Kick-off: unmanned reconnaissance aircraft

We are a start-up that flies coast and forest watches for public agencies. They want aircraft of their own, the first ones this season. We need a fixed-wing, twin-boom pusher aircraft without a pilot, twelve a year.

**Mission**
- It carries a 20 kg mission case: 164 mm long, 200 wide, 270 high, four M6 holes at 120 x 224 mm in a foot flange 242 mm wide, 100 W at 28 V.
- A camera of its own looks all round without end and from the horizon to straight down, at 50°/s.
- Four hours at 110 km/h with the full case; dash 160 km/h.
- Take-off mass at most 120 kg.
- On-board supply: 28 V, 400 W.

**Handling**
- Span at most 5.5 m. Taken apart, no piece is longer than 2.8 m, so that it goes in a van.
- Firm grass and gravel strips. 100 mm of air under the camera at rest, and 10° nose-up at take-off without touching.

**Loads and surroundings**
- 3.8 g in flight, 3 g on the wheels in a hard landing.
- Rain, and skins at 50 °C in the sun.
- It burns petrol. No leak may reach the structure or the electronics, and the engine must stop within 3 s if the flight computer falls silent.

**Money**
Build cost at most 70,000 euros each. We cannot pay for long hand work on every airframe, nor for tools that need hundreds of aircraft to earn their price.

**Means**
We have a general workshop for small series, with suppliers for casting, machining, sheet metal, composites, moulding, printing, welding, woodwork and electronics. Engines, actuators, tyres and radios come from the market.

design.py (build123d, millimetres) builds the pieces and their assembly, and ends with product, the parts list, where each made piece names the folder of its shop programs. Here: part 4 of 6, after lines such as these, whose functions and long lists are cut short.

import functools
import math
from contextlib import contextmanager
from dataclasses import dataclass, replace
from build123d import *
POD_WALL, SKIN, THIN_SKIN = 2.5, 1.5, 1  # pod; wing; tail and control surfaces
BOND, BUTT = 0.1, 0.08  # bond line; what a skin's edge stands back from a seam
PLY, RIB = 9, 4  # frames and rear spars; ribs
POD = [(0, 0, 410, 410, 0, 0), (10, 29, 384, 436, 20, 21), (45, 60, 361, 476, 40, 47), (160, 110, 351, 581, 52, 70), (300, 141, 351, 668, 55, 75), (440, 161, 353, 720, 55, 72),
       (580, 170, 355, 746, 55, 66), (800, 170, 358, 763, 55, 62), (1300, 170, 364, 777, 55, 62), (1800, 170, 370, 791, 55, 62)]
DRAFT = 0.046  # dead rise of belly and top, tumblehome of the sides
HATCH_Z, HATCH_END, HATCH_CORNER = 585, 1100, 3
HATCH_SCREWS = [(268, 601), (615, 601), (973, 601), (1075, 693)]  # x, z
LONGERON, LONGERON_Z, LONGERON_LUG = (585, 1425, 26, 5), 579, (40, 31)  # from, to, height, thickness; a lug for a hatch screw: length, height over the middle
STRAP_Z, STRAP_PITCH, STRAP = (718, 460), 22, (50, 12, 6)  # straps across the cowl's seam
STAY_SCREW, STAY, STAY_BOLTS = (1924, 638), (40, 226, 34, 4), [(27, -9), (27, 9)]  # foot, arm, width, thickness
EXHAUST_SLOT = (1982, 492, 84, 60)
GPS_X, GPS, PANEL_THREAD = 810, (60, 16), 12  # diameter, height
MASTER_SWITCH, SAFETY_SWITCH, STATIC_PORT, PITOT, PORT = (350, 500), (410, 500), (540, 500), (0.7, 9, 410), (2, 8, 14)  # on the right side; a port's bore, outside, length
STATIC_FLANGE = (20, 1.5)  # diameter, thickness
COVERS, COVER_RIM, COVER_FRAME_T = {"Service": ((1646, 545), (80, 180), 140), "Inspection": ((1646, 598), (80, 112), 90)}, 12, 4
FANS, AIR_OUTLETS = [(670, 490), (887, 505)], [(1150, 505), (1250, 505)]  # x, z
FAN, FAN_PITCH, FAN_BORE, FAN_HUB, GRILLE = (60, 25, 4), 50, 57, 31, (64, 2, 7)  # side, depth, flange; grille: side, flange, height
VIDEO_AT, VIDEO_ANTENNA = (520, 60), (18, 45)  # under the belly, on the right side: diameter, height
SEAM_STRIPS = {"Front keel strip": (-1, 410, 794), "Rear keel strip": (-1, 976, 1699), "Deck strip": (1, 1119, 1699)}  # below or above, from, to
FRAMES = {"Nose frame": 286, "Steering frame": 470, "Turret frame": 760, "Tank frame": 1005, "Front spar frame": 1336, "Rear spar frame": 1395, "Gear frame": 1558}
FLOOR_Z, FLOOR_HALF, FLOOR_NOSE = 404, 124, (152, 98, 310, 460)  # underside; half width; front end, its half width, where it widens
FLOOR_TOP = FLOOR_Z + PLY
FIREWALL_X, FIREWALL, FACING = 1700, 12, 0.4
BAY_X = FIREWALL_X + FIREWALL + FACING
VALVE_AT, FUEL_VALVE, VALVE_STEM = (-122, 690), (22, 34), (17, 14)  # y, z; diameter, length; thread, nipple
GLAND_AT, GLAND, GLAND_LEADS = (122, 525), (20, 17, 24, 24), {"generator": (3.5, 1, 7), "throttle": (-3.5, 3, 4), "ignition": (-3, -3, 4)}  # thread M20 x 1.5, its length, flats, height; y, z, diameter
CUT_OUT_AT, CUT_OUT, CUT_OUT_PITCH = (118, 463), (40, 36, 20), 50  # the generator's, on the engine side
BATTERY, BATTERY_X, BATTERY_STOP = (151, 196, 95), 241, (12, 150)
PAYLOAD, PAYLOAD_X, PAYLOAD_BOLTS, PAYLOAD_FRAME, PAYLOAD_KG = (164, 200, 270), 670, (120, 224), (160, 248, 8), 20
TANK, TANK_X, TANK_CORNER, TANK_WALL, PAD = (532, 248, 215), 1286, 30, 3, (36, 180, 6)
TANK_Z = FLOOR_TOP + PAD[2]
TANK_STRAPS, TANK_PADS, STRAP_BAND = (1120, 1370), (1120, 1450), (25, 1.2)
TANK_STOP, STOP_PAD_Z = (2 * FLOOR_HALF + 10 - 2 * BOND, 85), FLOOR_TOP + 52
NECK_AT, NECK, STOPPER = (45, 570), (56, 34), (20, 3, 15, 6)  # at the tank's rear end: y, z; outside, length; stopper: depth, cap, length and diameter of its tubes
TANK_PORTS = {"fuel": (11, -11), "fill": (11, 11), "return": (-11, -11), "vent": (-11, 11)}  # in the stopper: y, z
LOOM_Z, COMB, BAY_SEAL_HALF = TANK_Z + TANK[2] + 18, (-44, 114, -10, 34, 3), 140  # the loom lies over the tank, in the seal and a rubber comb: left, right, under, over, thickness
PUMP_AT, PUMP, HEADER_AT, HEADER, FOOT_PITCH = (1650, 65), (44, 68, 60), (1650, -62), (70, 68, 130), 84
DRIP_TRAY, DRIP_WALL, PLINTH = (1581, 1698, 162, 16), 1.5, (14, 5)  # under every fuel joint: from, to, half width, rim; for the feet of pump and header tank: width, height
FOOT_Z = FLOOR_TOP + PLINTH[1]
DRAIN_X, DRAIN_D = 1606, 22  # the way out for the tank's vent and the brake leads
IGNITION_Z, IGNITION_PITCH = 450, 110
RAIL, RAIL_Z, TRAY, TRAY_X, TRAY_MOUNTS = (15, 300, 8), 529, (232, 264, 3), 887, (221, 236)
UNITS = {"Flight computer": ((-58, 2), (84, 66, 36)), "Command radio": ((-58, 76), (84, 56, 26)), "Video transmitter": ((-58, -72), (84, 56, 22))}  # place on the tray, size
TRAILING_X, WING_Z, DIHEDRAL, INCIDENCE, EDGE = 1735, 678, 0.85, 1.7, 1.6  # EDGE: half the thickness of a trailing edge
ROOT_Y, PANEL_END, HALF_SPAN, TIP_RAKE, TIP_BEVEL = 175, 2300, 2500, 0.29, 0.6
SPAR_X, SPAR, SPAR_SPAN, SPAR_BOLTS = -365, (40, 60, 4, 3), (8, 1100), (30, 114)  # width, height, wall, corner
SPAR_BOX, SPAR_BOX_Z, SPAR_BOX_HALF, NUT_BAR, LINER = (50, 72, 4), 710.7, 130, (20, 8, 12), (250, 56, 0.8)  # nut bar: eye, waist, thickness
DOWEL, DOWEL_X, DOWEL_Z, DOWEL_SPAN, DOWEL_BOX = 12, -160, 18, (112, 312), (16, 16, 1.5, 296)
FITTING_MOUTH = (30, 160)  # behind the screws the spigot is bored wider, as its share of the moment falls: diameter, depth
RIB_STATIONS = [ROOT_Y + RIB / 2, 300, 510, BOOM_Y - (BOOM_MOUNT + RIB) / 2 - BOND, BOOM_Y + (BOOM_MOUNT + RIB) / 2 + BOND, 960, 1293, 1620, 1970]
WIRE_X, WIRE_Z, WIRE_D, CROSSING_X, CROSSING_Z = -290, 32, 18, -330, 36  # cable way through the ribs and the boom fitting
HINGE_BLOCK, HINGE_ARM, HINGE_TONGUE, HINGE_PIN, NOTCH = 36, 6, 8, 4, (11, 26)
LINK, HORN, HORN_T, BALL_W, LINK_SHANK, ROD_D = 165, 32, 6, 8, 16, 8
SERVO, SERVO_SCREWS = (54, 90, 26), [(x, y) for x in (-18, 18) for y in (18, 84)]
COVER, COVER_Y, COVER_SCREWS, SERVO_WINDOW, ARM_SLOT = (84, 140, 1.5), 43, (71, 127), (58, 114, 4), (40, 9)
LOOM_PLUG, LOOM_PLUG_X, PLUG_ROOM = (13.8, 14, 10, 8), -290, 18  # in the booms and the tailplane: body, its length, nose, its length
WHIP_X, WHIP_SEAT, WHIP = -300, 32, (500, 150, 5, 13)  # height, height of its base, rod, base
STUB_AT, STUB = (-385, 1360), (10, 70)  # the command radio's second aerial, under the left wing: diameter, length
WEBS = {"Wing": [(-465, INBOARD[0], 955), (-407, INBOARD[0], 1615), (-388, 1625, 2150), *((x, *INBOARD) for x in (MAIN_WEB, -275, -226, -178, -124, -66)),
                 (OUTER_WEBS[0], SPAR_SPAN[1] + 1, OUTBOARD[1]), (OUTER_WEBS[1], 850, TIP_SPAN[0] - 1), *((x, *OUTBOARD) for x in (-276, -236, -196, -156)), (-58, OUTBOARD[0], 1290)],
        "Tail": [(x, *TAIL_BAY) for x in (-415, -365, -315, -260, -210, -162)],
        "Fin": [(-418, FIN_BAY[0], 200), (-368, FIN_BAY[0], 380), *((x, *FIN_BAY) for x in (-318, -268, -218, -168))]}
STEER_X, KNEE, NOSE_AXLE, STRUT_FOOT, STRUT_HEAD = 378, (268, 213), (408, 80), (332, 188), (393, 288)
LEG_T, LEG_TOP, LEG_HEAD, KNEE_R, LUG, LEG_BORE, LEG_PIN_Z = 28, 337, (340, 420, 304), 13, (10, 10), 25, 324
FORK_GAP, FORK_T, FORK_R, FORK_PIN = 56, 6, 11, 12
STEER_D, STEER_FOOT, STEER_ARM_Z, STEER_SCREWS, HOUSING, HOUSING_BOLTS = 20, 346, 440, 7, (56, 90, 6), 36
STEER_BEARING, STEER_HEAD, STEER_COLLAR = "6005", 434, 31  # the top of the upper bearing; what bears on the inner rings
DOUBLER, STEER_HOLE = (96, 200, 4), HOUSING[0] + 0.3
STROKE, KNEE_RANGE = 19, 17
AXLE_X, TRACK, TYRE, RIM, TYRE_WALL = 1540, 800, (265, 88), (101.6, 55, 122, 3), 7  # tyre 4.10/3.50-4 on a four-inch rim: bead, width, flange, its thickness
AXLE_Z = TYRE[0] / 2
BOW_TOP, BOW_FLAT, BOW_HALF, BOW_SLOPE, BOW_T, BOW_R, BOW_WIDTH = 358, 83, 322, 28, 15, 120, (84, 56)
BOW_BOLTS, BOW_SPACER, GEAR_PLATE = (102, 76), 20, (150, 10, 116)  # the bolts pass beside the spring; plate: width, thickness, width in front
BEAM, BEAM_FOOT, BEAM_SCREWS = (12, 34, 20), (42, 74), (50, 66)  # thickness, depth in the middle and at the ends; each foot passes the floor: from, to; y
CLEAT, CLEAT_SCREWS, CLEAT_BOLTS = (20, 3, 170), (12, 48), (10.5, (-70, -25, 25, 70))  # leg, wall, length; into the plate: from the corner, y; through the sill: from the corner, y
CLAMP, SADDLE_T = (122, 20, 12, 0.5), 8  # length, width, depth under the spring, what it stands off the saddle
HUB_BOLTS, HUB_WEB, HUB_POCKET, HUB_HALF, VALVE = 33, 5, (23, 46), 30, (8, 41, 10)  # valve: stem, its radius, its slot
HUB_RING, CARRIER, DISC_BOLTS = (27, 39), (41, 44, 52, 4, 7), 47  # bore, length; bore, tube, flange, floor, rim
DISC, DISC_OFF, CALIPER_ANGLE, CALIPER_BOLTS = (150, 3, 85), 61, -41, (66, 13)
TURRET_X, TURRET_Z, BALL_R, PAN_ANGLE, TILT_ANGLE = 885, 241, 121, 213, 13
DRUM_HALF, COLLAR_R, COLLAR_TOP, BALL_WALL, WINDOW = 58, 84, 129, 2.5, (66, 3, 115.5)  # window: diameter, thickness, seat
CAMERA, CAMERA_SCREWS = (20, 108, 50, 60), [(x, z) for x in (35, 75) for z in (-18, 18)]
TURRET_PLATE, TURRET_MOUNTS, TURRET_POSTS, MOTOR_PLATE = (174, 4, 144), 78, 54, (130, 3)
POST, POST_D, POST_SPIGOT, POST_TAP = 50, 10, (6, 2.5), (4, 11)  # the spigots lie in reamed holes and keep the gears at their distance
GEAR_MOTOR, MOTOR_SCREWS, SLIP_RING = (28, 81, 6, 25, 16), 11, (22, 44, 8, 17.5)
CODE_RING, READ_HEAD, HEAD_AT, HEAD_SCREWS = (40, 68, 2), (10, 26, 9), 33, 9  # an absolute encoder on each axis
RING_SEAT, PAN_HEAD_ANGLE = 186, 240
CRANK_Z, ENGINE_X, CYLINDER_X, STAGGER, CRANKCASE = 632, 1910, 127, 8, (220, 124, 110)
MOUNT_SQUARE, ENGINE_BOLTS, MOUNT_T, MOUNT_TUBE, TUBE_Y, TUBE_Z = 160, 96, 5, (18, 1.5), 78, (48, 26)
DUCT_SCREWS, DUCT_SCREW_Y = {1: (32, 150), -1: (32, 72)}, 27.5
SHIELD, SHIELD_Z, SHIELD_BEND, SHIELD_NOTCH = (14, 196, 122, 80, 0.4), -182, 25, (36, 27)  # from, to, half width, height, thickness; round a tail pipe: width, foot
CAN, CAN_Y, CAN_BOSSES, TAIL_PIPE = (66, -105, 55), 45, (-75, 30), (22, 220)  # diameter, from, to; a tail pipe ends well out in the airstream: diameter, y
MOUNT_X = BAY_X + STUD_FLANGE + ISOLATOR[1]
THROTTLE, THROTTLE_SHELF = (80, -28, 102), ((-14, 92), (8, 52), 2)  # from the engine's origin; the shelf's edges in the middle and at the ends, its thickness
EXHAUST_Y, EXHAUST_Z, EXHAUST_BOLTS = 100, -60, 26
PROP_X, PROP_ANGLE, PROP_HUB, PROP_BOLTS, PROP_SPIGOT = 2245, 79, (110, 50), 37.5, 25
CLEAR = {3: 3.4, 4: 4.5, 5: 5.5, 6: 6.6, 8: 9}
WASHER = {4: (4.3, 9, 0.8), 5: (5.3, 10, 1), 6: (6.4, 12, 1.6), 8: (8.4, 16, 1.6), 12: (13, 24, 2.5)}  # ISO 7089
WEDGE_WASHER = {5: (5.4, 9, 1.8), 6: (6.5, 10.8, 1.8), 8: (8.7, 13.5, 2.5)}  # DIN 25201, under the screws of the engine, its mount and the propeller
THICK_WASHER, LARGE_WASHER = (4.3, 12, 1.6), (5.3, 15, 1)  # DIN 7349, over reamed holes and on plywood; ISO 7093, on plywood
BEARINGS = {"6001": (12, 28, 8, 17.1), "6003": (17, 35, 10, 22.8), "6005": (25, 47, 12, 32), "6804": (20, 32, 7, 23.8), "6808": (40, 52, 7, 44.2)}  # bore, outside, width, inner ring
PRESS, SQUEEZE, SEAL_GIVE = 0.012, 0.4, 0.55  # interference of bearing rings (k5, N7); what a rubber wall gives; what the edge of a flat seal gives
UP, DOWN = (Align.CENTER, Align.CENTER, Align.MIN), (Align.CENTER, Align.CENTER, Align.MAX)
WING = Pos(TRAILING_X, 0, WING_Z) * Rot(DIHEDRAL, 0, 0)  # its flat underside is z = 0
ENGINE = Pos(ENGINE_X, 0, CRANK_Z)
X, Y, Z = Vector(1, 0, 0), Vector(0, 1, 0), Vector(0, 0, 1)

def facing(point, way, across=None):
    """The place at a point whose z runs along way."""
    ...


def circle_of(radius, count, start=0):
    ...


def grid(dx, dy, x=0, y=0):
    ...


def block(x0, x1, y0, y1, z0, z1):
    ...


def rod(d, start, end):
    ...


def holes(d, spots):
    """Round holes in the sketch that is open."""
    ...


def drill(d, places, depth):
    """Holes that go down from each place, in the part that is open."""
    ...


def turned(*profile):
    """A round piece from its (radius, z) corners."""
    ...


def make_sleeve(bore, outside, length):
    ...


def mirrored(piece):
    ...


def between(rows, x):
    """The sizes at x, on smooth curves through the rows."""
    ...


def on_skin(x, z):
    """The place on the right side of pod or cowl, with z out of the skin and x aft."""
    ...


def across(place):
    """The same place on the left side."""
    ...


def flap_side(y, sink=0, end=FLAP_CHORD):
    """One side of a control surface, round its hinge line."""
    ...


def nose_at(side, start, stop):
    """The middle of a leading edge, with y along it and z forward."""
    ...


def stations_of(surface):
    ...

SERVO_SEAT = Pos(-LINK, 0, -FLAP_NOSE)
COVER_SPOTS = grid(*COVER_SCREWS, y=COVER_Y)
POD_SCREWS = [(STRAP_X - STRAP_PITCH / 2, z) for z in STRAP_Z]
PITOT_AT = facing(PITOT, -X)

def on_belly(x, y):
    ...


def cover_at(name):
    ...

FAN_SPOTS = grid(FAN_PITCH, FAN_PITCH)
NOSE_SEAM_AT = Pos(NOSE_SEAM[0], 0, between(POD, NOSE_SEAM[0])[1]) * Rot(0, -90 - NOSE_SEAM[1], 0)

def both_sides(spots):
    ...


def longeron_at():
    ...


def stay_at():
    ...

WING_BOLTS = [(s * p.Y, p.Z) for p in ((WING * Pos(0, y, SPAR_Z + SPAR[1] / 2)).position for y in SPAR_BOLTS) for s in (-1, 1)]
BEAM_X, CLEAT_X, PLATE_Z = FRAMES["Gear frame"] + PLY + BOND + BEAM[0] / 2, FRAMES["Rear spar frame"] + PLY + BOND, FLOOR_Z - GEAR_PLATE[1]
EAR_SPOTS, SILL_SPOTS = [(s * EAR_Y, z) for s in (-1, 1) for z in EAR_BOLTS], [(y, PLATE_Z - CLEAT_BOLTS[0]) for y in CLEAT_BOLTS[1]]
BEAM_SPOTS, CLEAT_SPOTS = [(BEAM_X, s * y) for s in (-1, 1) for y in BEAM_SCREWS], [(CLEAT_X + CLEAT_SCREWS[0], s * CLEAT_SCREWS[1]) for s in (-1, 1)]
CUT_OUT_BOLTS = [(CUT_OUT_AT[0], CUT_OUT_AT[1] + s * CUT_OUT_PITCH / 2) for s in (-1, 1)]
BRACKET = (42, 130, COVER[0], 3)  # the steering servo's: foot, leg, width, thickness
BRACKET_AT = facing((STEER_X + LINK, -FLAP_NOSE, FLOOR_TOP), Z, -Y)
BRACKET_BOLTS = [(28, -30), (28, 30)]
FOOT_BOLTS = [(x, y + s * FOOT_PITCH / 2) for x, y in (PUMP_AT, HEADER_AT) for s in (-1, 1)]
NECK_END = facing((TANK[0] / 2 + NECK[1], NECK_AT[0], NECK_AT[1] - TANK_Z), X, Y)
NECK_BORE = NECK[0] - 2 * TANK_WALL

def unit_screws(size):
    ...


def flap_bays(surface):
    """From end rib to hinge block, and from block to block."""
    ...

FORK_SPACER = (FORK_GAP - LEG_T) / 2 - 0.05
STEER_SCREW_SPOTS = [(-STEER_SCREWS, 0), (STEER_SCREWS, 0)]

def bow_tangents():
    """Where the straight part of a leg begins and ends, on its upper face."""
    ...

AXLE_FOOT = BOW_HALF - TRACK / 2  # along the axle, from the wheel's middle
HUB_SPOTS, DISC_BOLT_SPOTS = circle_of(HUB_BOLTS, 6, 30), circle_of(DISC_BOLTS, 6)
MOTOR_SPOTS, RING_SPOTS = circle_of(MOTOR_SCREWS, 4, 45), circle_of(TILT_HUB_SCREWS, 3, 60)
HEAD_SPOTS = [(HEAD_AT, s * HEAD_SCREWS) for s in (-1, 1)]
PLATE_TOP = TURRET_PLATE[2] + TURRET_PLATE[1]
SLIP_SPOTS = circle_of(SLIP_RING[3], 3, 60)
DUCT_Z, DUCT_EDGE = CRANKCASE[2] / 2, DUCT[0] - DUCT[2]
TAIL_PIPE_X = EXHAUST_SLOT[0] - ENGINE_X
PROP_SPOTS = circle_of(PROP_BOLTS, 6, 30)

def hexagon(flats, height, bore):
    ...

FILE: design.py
def make_slip_ring_stator():
    body, flange, rotor, _ = SLIP_RING
    with BuildPart() as stator:
        add(turned((rotor / 2 + 0.05, -14), (body / 2, -14), (body / 2, 0), (flange / 2, 0), (flange / 2, 2.5), (body / 2, 2.5), (body / 2, 16), (0, 16), (0, -4), (rotor / 2 + 0.05, -4)))
        drill(CLEAR[3], [Pos(x, y, 2.5) for x, y in SLIP_SPOTS], 2.5)
    return stator.part


def make_slip_ring_rotor():
    return turned((2.2, -31), (SLIP_RING[2] / 2, -31), (SLIP_RING[2] / 2, -4), (2.2, -4))


def make_code_ring():
    bore, outside, thick = CODE_RING
    with BuildPart() as code:
        add(make_sleeve(bore + 0.05, outside, thick))
        drill(CLEAR[3], [Pos(x, y, thick) for x, y in RING_SPOTS], thick)
    return code.part


def make_read_head():
    """From the ring's axis; its back lies on z = 0."""
    with BuildPart() as head:
        with BuildSketch():
            with Locations((HEAD_AT, 0)):
                RectangleRounded(*READ_HEAD[:2], 2)
        extrude(amount=-READ_HEAD[2])
        drill(3, [Pos(*spot) for spot in HEAD_SPOTS], 6)
    return head.part


def make_camera():
    start, stop, width, height = CAMERA
    with BuildPart() as camera:
        add(block(start, stop - 18, -width / 2, width / 2, -height / 2, height / 2))
        add(rod(width - 2, (start, 0, 0), (stop, 0, 0)))
        drill(width - 10, [facing((stop, 0, 0), X)], 2)
        drill(3, [facing((x, width / 2, z), Y) for x, z in CAMERA_SCREWS], 6)
    return camera.part


def make_window():
    return turned((0, 0), (WINDOW[0] / 2, 0), (WINDOW[0] / 2, WINDOW[1]), (0, WINDOW[1]))


def flanged_box(size, flange, spots, d, t=3):
    with BuildPart() as unit:
        with BuildSketch():
            RectangleRounded(*flange, 4)
            holes(d, spots)
        extrude(amount=t)
        with BuildSketch():
            RectangleRounded(*size[:2], 4)
        extrude(amount=size[2])
    return unit.part


def make_unit(name):
    size = UNITS[name][1]
    return flanged_box(size, (size[0] + 18, size[1]), unit_screws(size), CLEAR[3])


def make_payload_case():
    return flanged_box(PAYLOAD, (PAYLOAD_FRAME[0], PAYLOAD_FRAME[1] - 6), grid(*PAYLOAD_BOLTS), CLEAR[6], 4)


def make_ignition_unit():
    return flanged_box((92, 56, 30), (IGNITION_PITCH + 16, 56), [(s * IGNITION_PITCH / 2, 0) for s in (-1, 1)], CLEAR[5])


def make_fuel_pump():
    return flanged_box(PUMP, (PUMP[0], FOOT_PITCH + PLINTH[0]), [(0, s * FOOT_PITCH / 2) for s in (-1, 1)], CLEAR[4])


def make_header_tank():
    """Air and spare fuel leave by a restrictor under its lid, and go back to the tank; the engine draws through a dip tube."""
    length, width, height = HEADER
    with BuildPart() as tank:
        add(flanged_box(HEADER, (length, FOOT_PITCH + PLINTH[0]), [(0, s * FOOT_PITCH / 2) for s in (-1, 1)], CLEAR[4]))
        add(block(3 - length / 2, length / 2 - 3, 3 - width / 2, width / 2 - 3, 3, height - 3), mode=Mode.SUBTRACT)
    return tank.part


def make_fuel_valve():
    """Its body seats on z = 0, and its stem passes the firewall."""
    (d, length), (stem, nipple), r = FUEL_VALVE, VALVE_STEM, PANEL_THREAD / 2
    return turned((0, -stem - nipple), (3, -stem - nipple), (4.5, 3 - stem - nipple), (4.5, -stem), (r, -stem), (r, 0), (d / 2, 0), (d / 2, length - 1), (d / 2 - 1, length), (0, length))


def make_firewall_gland():
    """With its dome nut tightened and its seal closed on the cables."""
    size, length, flats, height = GLAND
    with BuildPart() as gland:
        add(turned((0, -length), (size / 2, -length), (size / 2, height - 2), (size / 2 - 2, height), (0, height)))
        add([hexagon(flats, 6, size - 2).moved(Pos(0, 0, z)) for z in (0, 10)])
        for y, z, d in GLAND_LEADS.values():
            drill(d, [Pos(y, z, height)], height + length)
    return gland.part


def make_gland_nut():
    return hexagon(GLAND[2], 3, GLAND[0])


def make_generator_cut_out():
    return flanged_box(CUT_OUT, (CUT_OUT[0], CUT_OUT_PITCH + 10), [(0, s * CUT_OUT_PITCH / 2) for s in (-1, 1)], CLEAR[4])


def make_fan_frame():
    """It blows toward -z."""
    side, depth, flange = FAN
    with BuildPart() as frame:
        with BuildSketch(Plane.XY, Plane.XY.offset(depth - flange)):
            RectangleRounded(side, side, 4)
            holes(4.3, FAN_SPOTS)
        extrude(amount=flange)
        Cylinder(side / 2 - 0.2, depth, align=UP)
        Cylinder(FAN_BORE / 2, depth, align=UP, mode=Mode.SUBTRACT)
        Cylinder(FAN_HUB / 2, 3, align=UP)
        with PolarLocations((FAN_BORE + FAN_HUB) / 4, 3, -90):
            Box((FAN_BORE - FAN_HUB) / 2 + 2, 4, 3, align=UP)
    return frame.part


def make_fan_rotor():
    """Its blades are drawn flat"""
    low, high = 3.2, FAN[1] - 1
    with BuildPart() as rotor:
        with Locations((0, 0, (low + high) / 2)):
            with PolarLocations((FAN_BORE + FAN_HUB) / 4, 7):
                Box((FAN_BORE - FAN_HUB) / 2 + 4, 22, 1, rotation=(50, 0, 0))
            Cylinder(FAN_BORE / 2 - 0.8, high - low, mode=Mode.INTERSECT)
            Cylinder(FAN_HUB / 2, high - low)
    return rotor.part


def make_grille():
    """Its louvres shed rain toward +y; the filter mat behind them is not drawn"""
    side, flange, height = GRILLE
    with BuildPart() as grille:
        with Locations((0, 0, height / 2)):
            with GridLocations(0, 8, 1, 7):
                Box(side, 8, 1, rotation=(45, 0, 0))
            Cylinder(FAN_BORE / 2 + 1, height, mode=Mode.INTERSECT)
        add(make_sleeve(FAN_BORE, FAN_BORE + 3, height))
        with BuildSketch():
            RectangleRounded(side, side, 6)
            holes(FAN_BORE + 1, [(0, 0)])
            holes(CLEAR[4], FAN_SPOTS)
        extrude(amount=flange)
    return grille.part


def make_fuel_coupling():
    """With its dust cap on; the barb lies inside."""
    r = PANEL_THREAD / 2
    return turned((0, -24), (2.6, -24), (3.4, -18), (3, -18), (3, -10), (r, -10), (r, 0), (12, 0), (12, 3), (9, 3), (9, 14), (8, 15), (0, 15))


def make_battery():
    with BuildPart() as battery:
        with BuildSketch():
            RectangleRounded(*BATTERY[:2], 4)
        extrude(amount=BATTERY[2])
        with Locations((BATTERY[0] / 2 - 16, -25, BATTERY[2]), (BATTERY[0] / 2 - 16, 25, BATTERY[2])):
            Cylinder(6, 8, align=UP)
    return battery.part


def make_strap(width, height, corner):
    """A loop of webbing round something of that section, whose underside is z = 0."""
    band, t = STRAP_BAND
    with BuildPart() as strap:
        with BuildSketch(Plane.YZ) as loop:
            with Locations((0, height / 2)):
                Rectangle(width + 2 * t, height + 2 * t)
                Rectangle(width, height, mode=Mode.SUBTRACT)
            if corner:
                fillet(loop.vertices().group_by(Axis.Y)[-2], corner)
                fillet(loop.vertices().group_by(Axis.Y)[-1], corner + t)
        extrude(amount=band / 2, both=True)
    return strap.part


def make_tank_stopper():
    """Its screw swells the rubber in the neck; it comes out with the dip hoses on its tubes."""
    (depth, cap, length, d), r = STOPPER, NECK_BORE / 2 + SQUEEZE
    with BuildPart() as stopper:
        add(turned((0, -depth), (r - 1, -depth), (r, 2 - depth), (r, 0), (NECK[0] / 2, 0), (NECK[0] / 2, cap), (4, cap), (4, cap + 4), (0, cap + 4)))
        add([rod(d, (y, z, -depth - length), (y, z, cap + length)) for y, z in TANK_PORTS.values()])
        drill(d - 2, [Pos(y, z, cap + length) for y, z in TANK_PORTS.values()], cap + depth + 2 * length)
    return stopper.part


def make_neck_clamp():
    r = NECK[0] / 2
    with BuildPart() as clamp:
        add(make_sleeve(NECK[0], NECK[0] + 1.4, 9))
        add(rod(8, (-8, r + 4.2, 4.5), (14, r + 4.2, 4.5)))
    return clamp.part


def make_air_port():
    """It lies flush in the skin, with a barb for its tube."""
    bore, d, length = PORT
    return turned((bore / 2, 0), (1.4, 0), (1.9, 4), (1.5, 4), (1.5, length - 4), (d / 2, length - 4), (d / 2, length), (bore / 2, length))


def make_static_port():
    """Its flange is bonded to the inside of the skin, and so sets its face flush."""
    (d, t), seat = STATIC_FLANGE, PORT[2] - POD_WALL - BOND
    with BuildPart() as port:
        add(make_air_port())
        with BuildSketch(Plane.XY.offset(seat)):
            Circle(d / 2)
            Circle(PORT[0] / 2, mode=Mode.SUBTRACT)
        extrude(amount=-t)
    return port.part


def make_gps_antenna():
    d, height = GPS
    with BuildPart() as antenna:
        add(turned((0, -2), (d / 2, -2), (d / 2, height - 5), (d / 2 - 4, height - 1), (0, height)))
        with BuildSketch(Plane.YZ):
            Polygon((0, BOND), (-d, BOND - DRAFT * d), (-d, -9), (d, -9), (d, BOND - DRAFT * d), align=None)
        extrude(amount=d, both=True, mode=Mode.SUBTRACT)
        add(rod(PANEL_THREAD, (0, 0, -10), (0, 0, 2)))
    return antenna.part


def make_whip_antenna():
    height, base, whip, foot = WHIP
    return turned((0, -11), (4, -11), (4, 0), (foot / 2 + 2, 0), (foot / 2 + 2, 4), (foot / 2, 6), (whip / 2 + 1.5, base), (whip / 2, base + 6), (whip / 2, height - 1), (whip / 2 - 1, height), (0, height))


def make_video_antenna():
    (d, height), r = VIDEO_ANTENNA, PANEL_THREAD / 2
    return turned((0, -10), (r, -10), (r, 0), (d / 2 + 2, 0), (d / 2 + 2, 3), (d / 2, 4), (d / 2 - 2, height - 3), (d / 2 - 5, height), (0, height))


def make_wing_antenna():
    (d, length), r = STUB, PANEL_THREAD / 2
    return turned((0, -7), (r, -7), (r, 0), (r + 3, 0), (r + 3, 2), (d / 2, 5), (d / 2, length - 2), (d / 2 - 2, length), (0, length))


def make_wing_plug():
    """On a pigtail from the wing: it is mated by hand before the wing goes home, and then lies free in the root rib's hole."""
    r = LOOM_PLUG[0] / 2
    return turned((0, -14), (r - 2, -14), (r - 1, -13), (r - 1, -4.5), (r, -4.5), (r, 10), (0, 10))


def make_wing_socket():
    r, bore = WIRE_D / 2 + 1.93, LOOM_PLUG[0] / 2 - 0.9
    return turned((0, -36), (r, -36), (r, -5), (bore + 1, -5), (bore, -6), (bore, -14.5), (0, -14.5))


def make_loom_plug():
    """On a pigtail from the boom or the tailplane: it is mated by hand before that goes home, and then lies free."""
    d, length, nose, reach = LOOM_PLUG
    return turned((0, -reach), (nose / 2 - 1.5, -reach), (nose / 2, 1.5 - reach), (nose / 2, 0.5), (d / 2, 0.5), (d / 2, length), (0, length))


def make_loom_socket():
    d, length, nose, reach = LOOM_PLUG
    return turned((0, -length - 2), (d / 2, -length - 2), (d / 2, 0), (nose / 2 + 1, 0), (nose / 2 + 0.25, -1), (nose / 2 + 0.25, -reach - 0.5), (0, -reach - 0.5))


def make_loom_bush():
    """Holds a socket in the end of a boom fitting."""
    inner, outer = (LOOM_PLUG[0] - SQUEEZE) / 2, (FITTING_MOUTH[0] + SQUEEZE) / 2
    return turned((inner, -14), (outer, -14), (outer, -2), (outer + 1.5, -2), (outer + 1.5, 0), (inner, 0))


def make_safety_switch():
    r = PANEL_THREAD / 2
    return turned((0, -16), (r, -16), (r, 0), (9, 0), (9, 3), (7, 3), (7, 16), (0, 16))


def make_master_switch():
    with BuildPart() as switch:
        Box(20, 16, 30, align=DOWN)
        Cylinder(PANEL_THREAD / 2, 7, align=UP)
        Cylinder(4, 11, align=UP)
    return switch.part


TIE_AT = Pos(AXLE_X, BOW_FLAT, BOW_TOP) * Rot(-BOW_SLOPE, 0, 0) * Pos(0, (bow_tangents()[0] + (BOW_HALF - BOW_FLAT) / math.cos(math.radians(BOW_SLOPE)) - bow_tangents()[1]) / 2, 0)


def make_cable_tie():
    """Round the middle of a leg of the bow and the brake lead behind it."""
    width, lead, t = sum(BOW_WIDTH) / 2 + 0.4, 7, 1.2
    with BuildPart() as tie:
        with BuildSketch(Plane.XZ):
            with Locations((lead / 2, -BOW_T / 2)):
                RectangleRounded(width + lead + 2 * t, BOW_T + 2 * t, t)
                Rectangle(width + lead, BOW_T, mode=Mode.SUBTRACT)
        extrude(amount=1.8, both=True)
    return tie.part


CRANK_END = PROP_X - PROP_HUB[1] / 2 - ENGINE_X
NOSE_END = CRANK_END - 16
DUCT_TAPS = [facing((x, s * DUCT_SCREW_Y, up * DUCT_Z), up * Z) for up, screws in DUCT_SCREWS.items() for x in screws for s in (-1, 1)]
CAN_TAPS = [facing((x, CAN_Y, SHIELD_Z + SHIELD[4]), -Z) for x in CAN_BOSSES]


def make_crankcase():
    length, width, height = CRANKCASE
    with BuildPart() as case:
        with BuildSketch(Plane.YZ):
            RectangleRounded(width, height, 30)
        extrude(amount=length)
        with BuildSketch(Plane.YZ):
            RectangleRounded(ENGINE_BOLTS + 22, ENGINE_BOLTS + 22, 11)
        extrude(amount=18)
        with Locations(facing((length, 0, 0), X)):
            Cone(46, 28, NOSE_END - length, align=UP)
        drill(30.1, [facing((NOSE_END, 0, 0), X)], 40)
        drill(8, [facing((0, y, z), -X) for y, z in grid(ENGINE_BOLTS, ENGINE_BOLTS)], 15)
        drill(5, DUCT_TAPS, 12)
    return case.part


def make_engine_cylinder():
    """The right one, from the crank's axis."""
    foot = CRANKCASE[1] / 2
    with BuildPart() as cylinder:
        add(rod(78, (0, foot, 0), (0, 150, 0)))
        with BuildSketch(*(Plane.XZ.offset(-y) for y in range(72, 140, 8))):
            RectangleRounded(108, 104, 24)
        extrude(amount=-2.5)
        with BuildSketch(Plane.XZ.offset(-142)):
            RectangleRounded(98, 94, 24)
        extrude(amount=-23)
        add([block(x - 2.5, x + 2.5, 150, 170, -60, 60) for x in (-36, -27, -18, 18, 27, 36)], mode=Mode.SUBTRACT)
        drill(24, [facing((0, 165, 0), Y)], 10)
        add(block(-EXHAUST_BOLTS - 8, EXHAUST_BOLTS + 8, EXHAUST_Y - 19, EXHAUST_Y + 19, EXHAUST_Z, -30))
        drill(6, [facing((s * EXHAUST_BOLTS, EXHAUST_Y, EXHAUST_Z), -Z) for s in (-1, 1)], 13)
    return cylinder.part


def make_spark_plug():
    with BuildPart() as plug:
        add(rod(14, (0, 155, 0), (0, 184, 0)))
        add(rod(12, (0, 177, 0), (0, 177, -34)))
    return plug.part


def make_generator():
    with BuildPart() as generator:
        add(rod(104, (-58, 0, 0), (0, 0, 0)))
        drill(14, [facing((-58, y, z), -X) for y, z in circle_of(34, 8)], 4)
    return generator.part


def make_carburettor():
    x, y, z = THROTTLE
    with BuildPart() as carburettor:
        add(block(x - 24, x + 24, y + 6, -y - 6, CRANKCASE[2] / 2, z + 18))
        with Locations((x, 0, z + 18)):
            Cone(20, 28, 26, align=UP)
        drill(34, [Pos(x, 0, z + 44)], 26)
        drill(8.1, [facing((x, y + 6, z), -Y)], 8)
    return carburettor.part


def make_crankshaft():
    with BuildPart() as crank:
        add(rod(30, (NOSE_END - 40, 0, 0), (CRANK_END - 1, 0, 0)))
        add(rod(100, (CRANK_END - 14, 0, 0), (CRANK_END, 0, 0)))
        add(rod(PROP_SPIGOT, (CRANK_END, 0, 0), (CRANK_END + 20, 0, 0)))
        drill(8, [facing((CRANK_END, y, z), X) for y, z in PROP_SPOTS], 14)
    return crank.part


def make_silencer_right():
    """From its cylinder's axis."""
    (d, start, stop), level, pipe = CAN, EXHAUST_SLOT[1] - CRANK_Z, TAIL_PIPE_X - CYLINDER_X
    with BuildPart() as silencer:
        with BuildSketch(Plane.XY.offset(EXHAUST_Z)):
            with Locations((0, EXHAUST_Y)):
                SlotOverall(2 * EXHAUST_BOLTS + 18, 36)
            holes(CLEAR[6], [(s * EXHAUST_BOLTS, EXHAUST_Y) for s in (-1, 1)])
        extrude(amount=-5)
        add(rod(30, (0, EXHAUST_Y, EXHAUST_Z - 1), (0, EXHAUST_Y, level - 16)))
        add(rod(26, (0, CAN_Y, level), (0, EXHAUST_Y, level)))
        add(rod(d, (start, CAN_Y, level), (stop, CAN_Y, level)))
        add(rod(TAIL_PIPE[0], (pipe, CAN_Y, level), (pipe, TAIL_PIPE[1], level)))
        with Locations(*CAN_TAPS):
            Cylinder(6, 12, align=DOWN)
        add(rod(d - 3, (start + 2, CAN_Y, level), (stop - 2, CAN_Y, level)), mode=Mode.SUBTRACT)
        add(rod(TAIL_PIPE[0] - 3, (pipe, CAN_Y, level), (pipe, TAIL_PIPE[1] + 1, level)), mode=Mode.SUBTRACT)
        drill(5, CAN_TAPS, 8)
    return silencer.part


def make_silencer_left():
    return mirrored(make_silencer_right())


# ---------------------------------------------------------------- putting it together

places, bodies = {}, {"airframe": []}
order, joins, joints, loops, drives, cables = [], [], [], [], [], []
OVER, ROUND = Rot(180, 0, 0), Rot(0, 0, 180)
UPRIGHT = Rot(90, 0, 0)  # stands a flat piece on its edge, along X
WING_RIBS, WEB_NAMES = [f"Wing rib {k + 1}" for k in range(len(RIB_STATIONS))], [f"{part} web {k + 1}" for part, webs in WEBS.items() for k in range(len(webs))]
# A piece that serves both sides is turned over or round for the other one
TURNED = {**dict.fromkeys(["Longeron", "Wing rear spar", "Aileron bay rib", "Servo cover", "Servo frame", "Inspection cover", "Fin rib", *WING_RIBS, *WEB_NAMES], OVER),
          **dict.fromkeys(["Main spar", "Outer spar", "Tip spar", "Fin nose strip", "Servo", "Servo arm", "Cylinder", "Spark plug"], ROUND)}


def listed(vector):
    return [round(c, 5) for c in vector]


def crosswise(x):
    """Stands a flat piece across the aircraft."""
    return Plane.YZ.offset(x).location


def at_height(z, spots):
    return [Pos(x, y, z) for x, y in spots]


def under(z, spots):
    return [Pos(x, y, z) * OVER for x, y in spots]


@dataclass
class Jig:
    """A frame of reference in which pieces are put together; a mirrored one builds the other side."""
    at: Location
    steps: list
    body: str = "airframe"
    side: str = "right"
    mirror: bool = False
    step: dict = None

    def to(self, place=Location(), body=None):
        return replace(self, at=self.at * place, body=body or self.body)

    def sides(self, first="right", second="left"):
        return replace(self, side=first), replace(self, side=second, mirror=True)

    def point(self, *spot):
        p = (self.at * Pos(*spot)).position
        return Vector(p.X, -p.Y if self.mirror else p.Y, p.Z)

    def way(self, way):
        return self.point(*way) - self.point(0, 0, 0)

    def coming(self, way, travel):
        if isinstance(way, str):
            return {"in_place": way}
        if isinstance(way, list):
            return {"path": [listed(self.way(move)) for move in way]}
        return {"from": listed(self.way(way).normalized()), "travel": travel}

    def put(self, name, *spots, way=None, travel=60, **joined):
        """Places copies; each comes along way, or down its own axis."""
        made, last = [], None
        for spot in spots or [Location()]:
            at = self.at * spot
            places.setdefault(name, []).append(across(at) * TURNED.get(name, Location()) if self.mirror else at)
            copy = f"{name}-{len(places[name])}"
            bodies.setdefault(self.body, []).append(copy)
            joins.extend([copy, other, kind] for kind, others in joined.items() for other in (others if isinstance(others, list) else [others]))
            coming = self.coming(Plane(spot).z_dir if way is None else way, travel)
            if self.step is None and coming != last:
                self.steps.append({"put": [], **coming})
            (self.step or self.steps[-1])["put"].append(copy)
            made.append(copy)
            last = coming
        return made if len(made) > 1 else made[0]

    def unit(self, way, travel=60):
        """What is put with the jig that this gives goes in as one."""
        self.steps.append({"put": [], **self.coming(way, travel)})
        return replace(self, step=self.steps[-1])

    @contextmanager
    def group(self, name, way, travel=60):
        """What is built aside first."""
        aside = replace(self, steps=[])
        yield aside
        self.steps.extend([{"group": name, "steps": aside.steps}, {"put": [f"@{name}"], **self.coming(way, travel)}])

    def screw(self, d, length, spots, kind="Screw", washer=False, way=None, wedged=False):
        if washer or wedged:
            self.put(f"{'Wedge washer' if wedged else 'Washer'} M{d}", *spots, way=way, travel=10)
            spots = [s * Pos(0, 0, (WEDGE_WASHER if wedged else WASHER)[d][2]) for s in spots]
        return self.put(f"{kind} M{d}x{length}", *spots, way=way, travel=length + 5)

    def nut(self, d, spots, washer=False):
        if washer:
            self.put(f"Washer M{d}", *spots, travel=2 * d + 5)
            spots = [s * Pos(0, 0, WASHER[d][2]) for s in spots]
        self.put(f"Lock nut M{d}", *spots, travel=2 * d + 5)

    def bolt(self, d, length, spots, grip, washer=False):
        self.screw(d, length, spots)
        self.nut(d, [s * Pos(0, 0, -grip) * OVER for s in spots], washer)

    def bearing(self, size, spot, way, seat, inner_body):
        rings = self.unit(way, 30)
        rings.put(f"Bearing {size} outer ring", spot, press=seat)
        return rings.to(body=inner_body).put(f"Bearing {size} inner ring", spot)

    def hinge(self, name, moves, spot=(0, 0, 0), axis=Y, **more):
        joints.append({"name": name, "type": "hinge", "on": self.body, "moves": moves, "at": listed(self.point(*spot)), "axis": listed(self.way(axis)), **more})


def fit_servo(link, name, plate):
    """Screws a servo to a plate of that thickness."""
    servo = link.to(Pos(-LINK, 0, 0)).unit(Z)
    parts = [servo.put("Servo"), servo.to(body=f"{name} arm").put("Servo arm")]
    link.to(SERVO_SEAT).screw(4, 8, under(-plate, SERVO_SCREWS), "Button screw")
    return parts


def fit_pushrod(link, name, throw, servo, side=-1, horn=False, way=None, piece="Pushrod"):
    """Servo arm, rod and horn make a parallelogram."""
    y = side * (HORN_T + BALL_W) / 2
    ends = [(facing((-LINK, y, -HORN), side * Y, X), f"{name} arm"), (facing((0, y, -HORN), side * Y, -X), name)]
    with link.to(body=f"{name} rod").group(f"{name} linkage", way or side * Y, 20) as rod_jig:
        rod_jig.put(piece, facing((-LINK / 2, y, -HORN), X))
        for end, body in ends:
            ball_link = rod_jig.to(end).unit(-X, 20)
            ball_link.put("Ball link")
            ball_link.to(body=body).put("Link ball")
    for end, body in ends:
        head = [end * Pos(0, 0, BALL_W / 2)]
        if horn and body == name:
            link.to(body=body).bolt(4, 20, head, BALL_W + HORN_T)
        else:
            link.to(body=body).screw(4, 16, head)
    link.hinge(name, name, range=[-throw, throw])
    link.hinge(f"{name} servo", f"{name} arm", (-LINK, 0, 0), range=[-throw - 1, throw + 1])
    link.to(body=f"{name} arm").hinge(f"{name} rod", f"{name} rod", (-LINK, y, -HORN), range=[-throw - 1, throw + 1])
    loops.append({"between": [f"{name} rod", name], "at": listed(link.point(0, y, -HORN)), "axis": listed(link.way(Y))})
    drives.append({"joint": name, "by": servo, "rated": 6, "peak": 10, "speed": 150})


def fit_surface(jig, name, skin_name, surface, surface_at, link_at, throw, webs):
    """A control surface on its three hinges, which are bonded in for life, with its servo and rod."""
    start, stop, _ = surface
    middle, hinge_line = Pos(0, (start + stop) / 2, 0), Pos(surface_at.position)
    with jig.group(f"{name} panel", X, 40) as bench:
        flap = bench.to(surface_at, name)
        lower = flap.put(skin_name, middle * OVER)
        blocks = []
        for k, (y, web) in enumerate(zip(stations_of(surface), webs)):
            with flap.group(f"{name} hinge {k + 1}", Z, 50) as hinge:
                blocks.append(hinge.put("Horn block" if math.isclose(y, link_at.position.Y, abs_tol=1) else "Hinge block", Pos(0, y, 0), glue=lower))
                replace(bench, steps=hinge.steps).put("Hinge arm", hinge_line * Pos(0, y, 0) * UPRIGHT, way=-X, travel=30, glue=web)
                hinge.put(f"Pin 4x{HINGE_BLOCK}", facing((0, y - HINGE_BLOCK / 2, 0), Y), glue=blocks[-1])
        ribs = flap.put("End rib", *(Pos(0, y, 0) * UPRIGHT for y in (start + RIB / 2, stop - RIB / 2)), way=Z, glue=lower)
        names = ["Short nose strip", *[skin_name.replace("skin", "nose strip")] * 2, "Short nose strip"]
        strips = [flap.put(strip, nose_at(flap_side, *bay), way=Z, glue=lower) for strip, bay in zip(names, flap_bays(surface))]
        flap.put(skin_name, middle, glue=[lower, *blocks, *ribs, *strips])
    link = jig.to(link_at)
    seat = link.to(SERVO_SEAT)
    with link.group(f"{name} servo", -Z) as bench:
        bench.put("Servo cover", SERVO_SEAT * Pos(0, 0, -COVER[2] / 2))
        servo = fit_servo(bench, name, COVER[2])
    seat.screw(4, 8, under(-COVER[2], COVER_SPOTS), "Button screw")
    fit_pushrod(link, name, throw, servo, horn=True)


SERVO_FRAME_AT = SERVO_SEAT * Pos(0, 0, BOND + 2)
WING_PLUG_AT = facing((WIRE_X, ROOT_Y, WIRE_Z), Y)
STEER_LINK = facing((STEER_X, 0, STEER_ARM_Z), Y, -X)
THROTTLE_LINK = ENGINE * Pos(*THROTTLE)

def fit_steering(jig, floor):
    column = jig.to(Pos(STEER_X, 0, 0))
    turning, width = column.to(body="steering"), BEARINGS[STEER_BEARING][2]
    with column.group("steering bearing", -Z) as bench:
        housing = bench.put("Steering housing")
        rings = [bench.bearing(STEER_BEARING, Pos(0, 0, STEER_FOOT), -Z, housing, "steering")]
        bench.to(body="steering").put("Steering bearing spacer", Pos(0, 0, STEER_FOOT + width), travel=90)
        rings.append(bench.bearing(STEER_BEARING, Pos(0, 0, STEER_HEAD - width), Z, housing, "steering"))
    column.put("Steering doubler", Pos(0, 0, FLOOR_TOP + DOUBLER[2] / 2), glue=floor)
    column.screw(5, 20, at_height(FLOOR_TOP + DOUBLER[2], circle_of(HOUSING_BOLTS, 4, 45)))
    turning.put("Steering shaft", way=-Z, travel=100, press=rings)
    turning.put("Steering spacer", Pos(0, 0, STEER_HEAD))
    turning.put("Steering arm", Pos(0, 0, STEER_ARM_Z))
    turning.screw(5, 16, at_height(STEER_ARM_Z + HORN_T / 2, STEER_SCREW_SPOTS))
    jig.put("Servo bracket", BRACKET_AT)
    jig.to(BRACKET_AT).bolt(5, 20, at_height(BRACKET[3], BRACKET_BOLTS), BRACKET[3] + PLY, washer=True)
    link = jig.to(STEER_LINK)
    fit_pushrod(link, "steering", 30, fit_servo(link, "steering", BRACKET[3]), side=1, piece="Spring rod")


def fit_tank_stop(jig, floor, frames, name, side):
    """It closes the foot of a frame, and pads the tank's end."""
    middle = FRAMES[name] + PLY / 2
    with jig.group(f"{name.lower()} stop", X if side > 0 else Z, 150) as bench:
        stop = bench.put("Tank stop", crosswise(middle) * Pos(0, FLOOR_TOP + BOND + TANK_STOP[1] / 2, 0), glue=[floor, frames[name]])
        bench.put("Tank pad", facing((middle - side * (PLY + PAD[2]) / 2, 0, STOP_PAD_Z), -side * X, Z), glue=stop)


def fit_gear_plate(jig, floor, frames):
    jig.put("Gear plate", Pos(AXLE_X, 0, FLOOR_Z - GEAR_PLATE[1] / 2), way=X, travel=220, glue=[floor, frames["Rear spar frame"], frames["Gear frame"]])
    jig.put("Gear cleat", Pos(CLEAT_X, 0, PLATE_Z) * OVER, way=-Z, glue=frames["Rear spar frame"])
    jig.screw(6, 12, under(PLATE_Z - CLEAT[1], CLEAT_SPOTS))
    sill = jig.to(crosswise(FRAMES["Rear spar frame"]))
    sill.screw(4, 20, at_height(PLY + BOND + CLEAT[1], SILL_SPOTS))
    sill.put("Thick washer M4", *under(0, SILL_SPOTS), travel=15)
    sill.nut(4, under(-THICK_WASHER[2], SILL_SPOTS))


def fit_gear_beam(jig, frames):
    """The drip tray goes in before the screws of the ears, whose heads stand over its rim."""
    jig.put("Gear beam", crosswise(BEAM_X), way=[12 * Z, 150 * X], glue=frames["Gear frame"])
    jig.screw(6, 20, under(PLATE_Z, BEAM_SPOTS))
    jig.put("Drip tray", way=[80 * Z, 150 * X])
    post = jig.to(crosswise(FRAMES["Gear frame"]))
    post.screw(5, 30, at_height(PLY + BOND + BEAM[0], EAR_SPOTS))
    post.put("Large washer M5", *under(0, EAR_SPOTS), travel=15)
    post.nut(5, under(-LARGE_WASHER[2], EAR_SPOTS))


def fit_fuel_system(jig, floor, frames):
    """The tank is built in for life and has one opening: its neck reaches into the fuel bay, where stopper, pump, header tank and valve lie over the drip tray, between the two covers."""
    fit_tank_stop(jig, floor, frames, "Tank frame", -1)
    jig.put("Tank pad", *(Pos(x, 0, FLOOR_TOP + PAD[2] / 2) for x in TANK_PADS), way=X, travel=700, glue=floor)
    jig.put("Bay seal", crosswise(FRAMES["Front spar frame"] - COMB[4] / 2) * Pos(0, LOOM_Z, 0), way=[-25 * X, 400 * Z], glue=frames["Front spar frame"])
    cradle = jig.to(Pos(TANK_X, 0, TANK_Z))
    tank = cradle.put("Fuel tank", way=X, travel=720)
    fit_tank_stop(jig, floor, frames, "Gear frame", 1)
    jig.put("Tank strap", *(Pos(x, 0, FLOOR_Z) for x in TANK_STRAPS), way="tied", tie=[tank, floor])
    jig.put("Loom comb", crosswise(FRAMES["Gear frame"] - COMB[4] / 2) * Pos(0, LOOM_Z, 0), way=[-15 * X, 150 * Z], glue=frames["Gear frame"])
    fit_gear_beam(jig, frames)
    jig.put("Fuel pump", Pos(*PUMP_AT, FOOT_Z))
    jig.put("Header tank", Pos(*HEADER_AT, FOOT_Z))
    jig.screw(4, 16, at_height(FOOT_Z + 3, FOOT_BOLTS))
    cradle.put("Neck clamp", NECK_END * Pos(0, 0, -12), travel=20, clamp=tank)
    cradle.put("Tank stopper", NECK_END, travel=40, press=tank)


def fit_firewall(jig, floor):
    with jig.group("firewall", X) as bench:
        wall = bench.put("Firewall", crosswise(FIREWALL_X + FIREWALL / 2), glue=floor)
        bench.put("Firewall facing", crosswise(BAY_X - FACING / 2))
        bay, thick = bench.to(crosswise(BAY_X)), FIREWALL + FACING
        mounts = grid(MOUNT_SQUARE, MOUNT_SQUARE, y=CRANK_Z)
        bay.put("Engine stud", *at_height(0, mounts))
        bay.nut(8, under(-thick, mounts), washer=True)
        bay.put("Engine isolator", *under(MOUNT_X - BAY_X, mounts), way=Z)
        bay.put("Firewall gland", Pos(*GLAND_AT))
        bay.put("Gland nut", *under(-thick, [GLAND_AT]))
        bay.put("Fuel valve", *under(-thick, [VALVE_AT]))
        bay.put("Panel nut", Pos(*VALVE_AT))
        bay.put("Generator cut-out", Pos(*CUT_OUT_AT))
        bay.bolt(4, 25, at_height(3, CUT_OUT_BOLTS), 3 + thick, washer=True)
        bay.put("Ignition unit", Pos(0, IGNITION_Z, 0))
        bay.bolt(5, 25, at_height(3, [(s * IGNITION_PITCH / 2, IGNITION_Z) for s in (-1, 1)]), 3 + thick, washer=True)
        for stay in bench.to(stay_at()).sides():
            stay.put("Cowl stay")
            stay.bolt(5, 25, at_height(STAY[3], STAY_BOLTS), STAY[3] + thick, washer=True)
    return wall


def fit_vents(jig):
    """Each grille is bolted through the skin, and a fan's flange with it."""
    inside = -POD_WALL - BOND / 3
    for k, spot in enumerate(FANS + AIR_OUTLETS):
        vent = jig.to(on_skin(*spot))
        vent.put("Grille", travel=20)
        if spot in FANS:
            fan = vent.to(Pos(0, 0, inside - FAN[1])).unit(-Z, 20)
            fan.put("Fan")
            fan.to(body=f"fan {k + 1}").put("Fan rotor")
            vent.hinge(f"fan {k + 1}", f"fan {k + 1}", (0, 0, inside - FAN[1] / 2), Z)
        for x, y in FAN_SPOTS:
            vent.put("Lock nut M4", *under(inside - FAN[2] * (spot in FANS), [(x, y)]), way=[-2 * Z, Vector(x, y) * 0.6] if spot in FANS else None, travel=10)
        vent.screw(4, 16 if spot in FANS else 10, at_height(GRILLE[1], FAN_SPOTS), "Button screw")


def build_pod(jig):
    floor = jig.put("Floor", Pos(0, 0, FLOOR_Z + PLY / 2))
    frames = {}
    for name, x in FRAMES.items():
        ring_frame = x > HATCH_END
        if name == "Rear spar frame":
            box = jig.put("Spar box", Pos(TRAILING_X + SPAR_X, 0, SPAR_BOX_Z), way=X, glue=frames["Front spar frame"])
            wall = SPAR_BOX[0] / 2 - SPAR_BOX[2] - (LINER[2] + BOND) / 2
            jig.put("Spar box liner", *(crosswise(TRAILING_X + SPAR_X + s * wall) * Pos(0, SPAR_BOX_Z, 0) for s in (-1, 1)), way=Y, travel=LINER[0] + 20, glue=box)
        frames[name] = jig.put(name, crosswise(x + PLY / 2), way=X if ring_frame else -Z, travel=FIREWALL_X - x + 20 if ring_frame else 180, glue=floor)
    joins.append([box, frames["Rear spar frame"], "glue"])
    for name, way in (("Front spar frame", -X), ("Rear spar frame", X)):
        jig.put("Frame sleeve", *(crosswise(FRAMES[name]) * Pos(*spot) for spot in WING_BOLTS), way=way, travel=15, glue=frames[name])
    jig.put("Wing nut bar", crosswise(FRAMES["Rear spar frame"] + PLY + NUT_BAR[2] / 2) * Pos(0, SPAR_BOX_Z, 0), way=Z, travel=100, glue=frames["Rear spar frame"])
    jig.put("Dowel box", Pos(TRAILING_X + DOWEL_X, 0, (WING * Pos(DOWEL_X, SPAR_BOX_HALF, DOWEL_Z)).position.Z), travel=100, glue=frames["Gear frame"])
    fit_gear_plate(jig, floor, frames)
    jig.put("Tee nut", *under(FLOOR_Z, FOOT_BOLTS), press=floor)
    fit_steering(jig, floor)
    jig.put("Payload frame", Pos(PAYLOAD_X, 0, FLOOR_TOP + PAYLOAD_FRAME[2] / 2), travel=160, glue=floor)
    for s, name in ((-1, "Turret frame"), (1, "Tank frame")):
        jig.put("Tray rail", Pos(TRAY_X + s * TRAY_MOUNTS[0] / 2, 0, RAIL_Z + RAIL[2] / 2), glue=frames[name])
    jig.put("Battery stop", *(Pos(BATTERY_X + s * ((BATTERY[0] + BATTERY_STOP[0]) / 2 + 0.5), 0, FLOOR_TOP + PLY / 2) for s in (-1, 1)), glue=floor)
    crossed = lambda start, stop: [frames[name] for name, x in FRAMES.items() if start < x < stop]
    strips = [jig.put(name, way=up * Z, glue=crossed(start, stop)) for name, (up, start, stop) in SEAM_STRIPS.items()]
    fit_fuel_system(jig, floor, frames)
    inside = [floor, *frames.values(), *strips, fit_firewall(jig, floor)]
    for side in jig.sides():
        with side.group(f"{side.side} shell", Y, 200) as bench:
            half = bench.put(f"Pod half {side.side}", glue=list(inside))
            bench.put("Longeron", longeron_at() * Pos(0, 0, -POD_WALL - BOND - LONGERON[3] / 2), way=-Y, glue=[half, frames["Front spar frame"], frames["Rear spar frame"]])
            for spot in POD_SCREWS:
                bench.put("Cowl strap", on_skin(*spot) * Pos(STRAP_PITCH / 2, 0, -POD_WALL - BOND - STRAP[2] / 2), way=-Y, travel=20, glue=half)
            bench.screw(4, 8, [on_skin(*spot) for spot in POD_SCREWS], "Button screw")
            connector = bench.to(WING * WING_PLUG_AT).unit(Z)
            connector.put("Wing socket", glue=half)
            connector.put("Wing plug")
            bench.put(f"Root fairing {side.side}", way=Y, glue=half)
            cover = "Inspection" if side.mirror else "Service"
            bench.put(f"{cover} frame", cover_at(cover) * Pos(0, 0, -POD_WALL - BOND - COVER_FRAME_T / 2), way=-Y, travel=20, glue=half)
            if not side.mirror:
                inside.append(bench.put("Nose seam strip", NOSE_SEAM_AT, way=-Y, travel=30, glue=half))
                bench.put("Air port", PITOT_AT * Pos(0, 0, -PORT[2]), travel=20, glue=half)
                fit_vents(bench)
                bench.put("Static port", on_skin(*STATIC_PORT) * Pos(0, 0, -PORT[2]), way=-Plane(on_skin(*STATIC_PORT)).z_dir, travel=20, glue=half)
                bench.put("Master switch", on_skin(*MASTER_SWITCH) * Pos(0, 0, -POD_WALL - BOND / 3), way=-Plane(on_skin(*MASTER_SWITCH)).z_dir, travel=20)
                bench.put("Panel nut", on_skin(*MASTER_SWITCH), travel=20)
                bench.put("Safety switch", on_skin(*SAFETY_SWITCH), travel=20)
                bench.put("Panel nut", on_skin(*SAFETY_SWITCH) * Pos(0, 0, -POD_WALL - BOND / 3) * OVER, travel=20)
                bench.put("Video antenna", on_belly(*VIDEO_AT), travel=20)
                bench.put("Panel nut", on_belly(*VIDEO_AT) * Pos(0, 0, -POD_WALL - BOND / 3) * OVER, travel=20)
        if not side.mirror:
            inside.append(half)
            for name, spot in (("Front hatch bow", HATCH_SCREWS[0]), ("Rear hatch bow", HATCH_SCREWS[3])):
                with jig.group(name.lower(), -Y, 350) as bench:
                    inside.append(bench.put(name, glue=half))
                    bench.put("Insert M4", *(p * Pos(0, 0, -POD_WALL - 2 * BOND) for p in both_sides([spot])), travel=15, press=inside[-1])
    jig.put("Drain grommet", facing((DRAIN_X, 0, between(POD, DRAIN_X)[1]), -Z), travel=20)


def fit_nose_gear(jig):
    view = jig.to(UPRIGHT)
    leg_jig, pins = view.to(body="steering"), [KNEE, STRUT_FOOT, NOSE_AXLE]
    strut_at = facing((*STRUT_HEAD, 0), Vector(*STRUT_HEAD) - Vector(*STRUT_FOOT), Z) * Rot(0, 0, 90)
    with view.to(body="fork").group("nose gear", -Y) as fork:
        fork.put("Fork arm", Pos(0, 0, -(FORK_GAP + FORK_T) / 2))
        fork.put("Fork pin", *at_height(0, pins))
        fork.screw(6, 16, under(-FORK_GAP / 2 - FORK_T, pins))
        fork.put("Fork spacer", *at_height(-FORK_GAP / 2, pins), travel=70)
        with fork.to(body="steering").group("nose leg", Z) as bench:
            leg = bench.put("Nose leg")
            bench.put("Knee bush", Pos(*KNEE, -LEG_T / 2), press=leg)
            strut = bench.to(strut_at).unit(-Z, 30)
            pair = [strut.to(body="strut").put("Strut"), strut.to(body="strut rod").put("Strut rod")]
            bench.put("Pin 6x18", Pos(*STRUT_HEAD, -9), press=leg)
        with fork.to(Pos(*NOSE_AXLE, 0), "nose wheel").group("nose wheel", Z, 70) as bench:
            hub = bench.put("Nose hub")
            bench.put("Nose tyre", glue=hub)
            bench.bearing("6001", Pos(0, 0, -LEG_T / 2), -Z, hub, "fork")
            bench.to(body="fork").put("Nose wheel spacer", Pos(0, 0, BEARINGS["6001"][2] - LEG_T / 2))
            bench.bearing("6001", Pos(0, 0, LEG_T / 2 - BEARINGS["6001"][2]), Z, hub, "fork")
        fork.put("Fork spacer", *at_height(FORK_GAP / 2 - FORK_SPACER, pins))
        fork.put("Fork arm", Pos(0, 0, (FORK_GAP + FORK_T) / 2))
        fork.screw(6, 16, at_height(FORK_GAP / 2 + FORK_T, pins))
    leg_jig.bolt(6, 40, [Pos(STEER_X, LEG_PIN_Z, LEG_T / 2)], LEG_T, washer=True)
    leg_jig.hinge("suspension", "fork", (*KNEE, 0), Z, range=[0, KNEE_RANGE], holds_by=pair)
    leg_jig.hinge("strut", "strut", (*STRUT_HEAD, 0), Z, range=[-15, 15])
    joints.append({"name": "strut stroke", "type": "slide", "on": "strut", "moves": "strut rod", "at": listed(view.point(*STRUT_FOOT, 0)), "axis": listed(view.to(strut_at).way(Z)), "range": [0, STROKE], "holds_by": pair})
    loops.append({"between": ["strut rod", "fork"], "at": listed(view.point(*STRUT_FOOT, 0)), "axis": listed(view.way(Z))})
    view.to(body="fork").hinge("nose wheel", "nose wheel", (*NOSE_AXLE, 0), -Z)


def fit_main_gear(jig):
    width, bolts, lanes = BEARINGS["6003"][2], grid(*BOW_BOLTS, x=AXLE_X), [(AXLE_X, s * BOW_BOLTS[1] / 2) for s in (-1, 1)]
    with jig.group("main gear", -Z) as gear:
        bow = gear.put("Main gear bow", Pos(AXLE_X, 0, 0))
        for axle in gear.to(facing((AXLE_X, TRACK / 2, AXLE_Z), Y, X)).sides():
            name = f"{axle.side} wheel"
            axle.put("Main axle")
            axle.nut(12, under(AXLE_FOOT - BOW_T, [(0, 0)]), washer=True)
            with axle.to(body=name).group(name, Z, 130) as wheel:
                inner = wheel.put("Hub half", OVER)
                wheel.bearing("6003", Pos(0, 0, -HUB_HALF), -Z, inner, "airframe")
                with_tube = wheel.unit(Z, 90)
                tyre = with_tube.put("Main tyre", press=inner)
                with_tube.put("Tyre valve", glue=tyre)
                wheel.put("Hub ring", Pos(0, 0, -HUB_RING[1] / 2), travel=80)
                wheel.to(body="airframe").put("Main wheel spacer", Pos(0, 0, width - HUB_HALF), travel=80)
                with wheel.group(f"{name} outer half", Z) as half:
                    half.bearing("6003", Pos(0, 0, HUB_HALF - width), Z, half.put("Hub half", press=tyre), "airframe")
                wheel.put("Disc carrier", OVER)
                wheel.bolt(6, 25, at_height(HUB_WEB, HUB_SPOTS), 2 * HUB_WEB + CARRIER[3])
                wheel.put("Brake disc", Pos(0, 0, -DISC_OFF - DISC[1] / 2), way=-Z)
                wheel.screw(4, 10, under(-DISC_OFF - DISC[1], DISC_BOLT_SPOTS))
            axle.nut(12, [Pos(0, 0, HUB_HALF)], washer=True)
            caliper = axle.to(Pos(0, 0, AXLE_FOOT) * Rot(0, 0, -CALIPER_ANGLE))
            caliper.put("Brake caliper", way=X, travel=100)
            caliper.screw(6, 25, under(-BOW_T, [(CALIPER_BOLTS[0], s * CALIPER_BOLTS[1]) for s in (-1, 1)]))
            axle.hinge(name, name, axis=-Z if axle.mirror else Z)
        for leg in gear.sides():
            leg.put("Cable tie", TIE_AT, way="tied", tie=bow)
        gear.put("Bow saddle", *at_height(BOW_TOP + SADDLE_T / 2, lanes))
        gear.put("Bow spacer", *at_height(BOW_TOP + SADDLE_T, bolts))
    jig.put("Bow clamp", *(Pos(x, y, BOW_TOP - BOW_T - CLAMP[2]) * UPRIGHT for x, y in lanes), way=-Z, travel=40)
    jig.screw(8, 80, under(BOW_TOP - BOW_T - CLAMP[2], bolts), washer=True)


TURRET = Pos(TURRET_X, 0, TURRET_Z)
TILT = Rot(0, 0, PAN_ANGLE) * Rot(0, TILT_ANGLE, 0)
MOTOR_Z = PLATE_TOP + POST + MOTOR_PLATE[1]
PAN_HEAD = Pos(0, 0, PLATE_TOP + POST) * Rot(0, 0, PAN_HEAD_ANGLE)


def fit_gear_motor(jig, face, shaft_at, shaft_body, plate):
    motor = jig.unit(-Plane(face).z_dir, 40)
    parts = [motor.put("Gear motor", face), motor.to(body=shaft_body).put("Gear motor shaft", shaft_at)]
    jig.to(face).screw(3, 8, at_height(plate, MOTOR_SPOTS))
    return parts
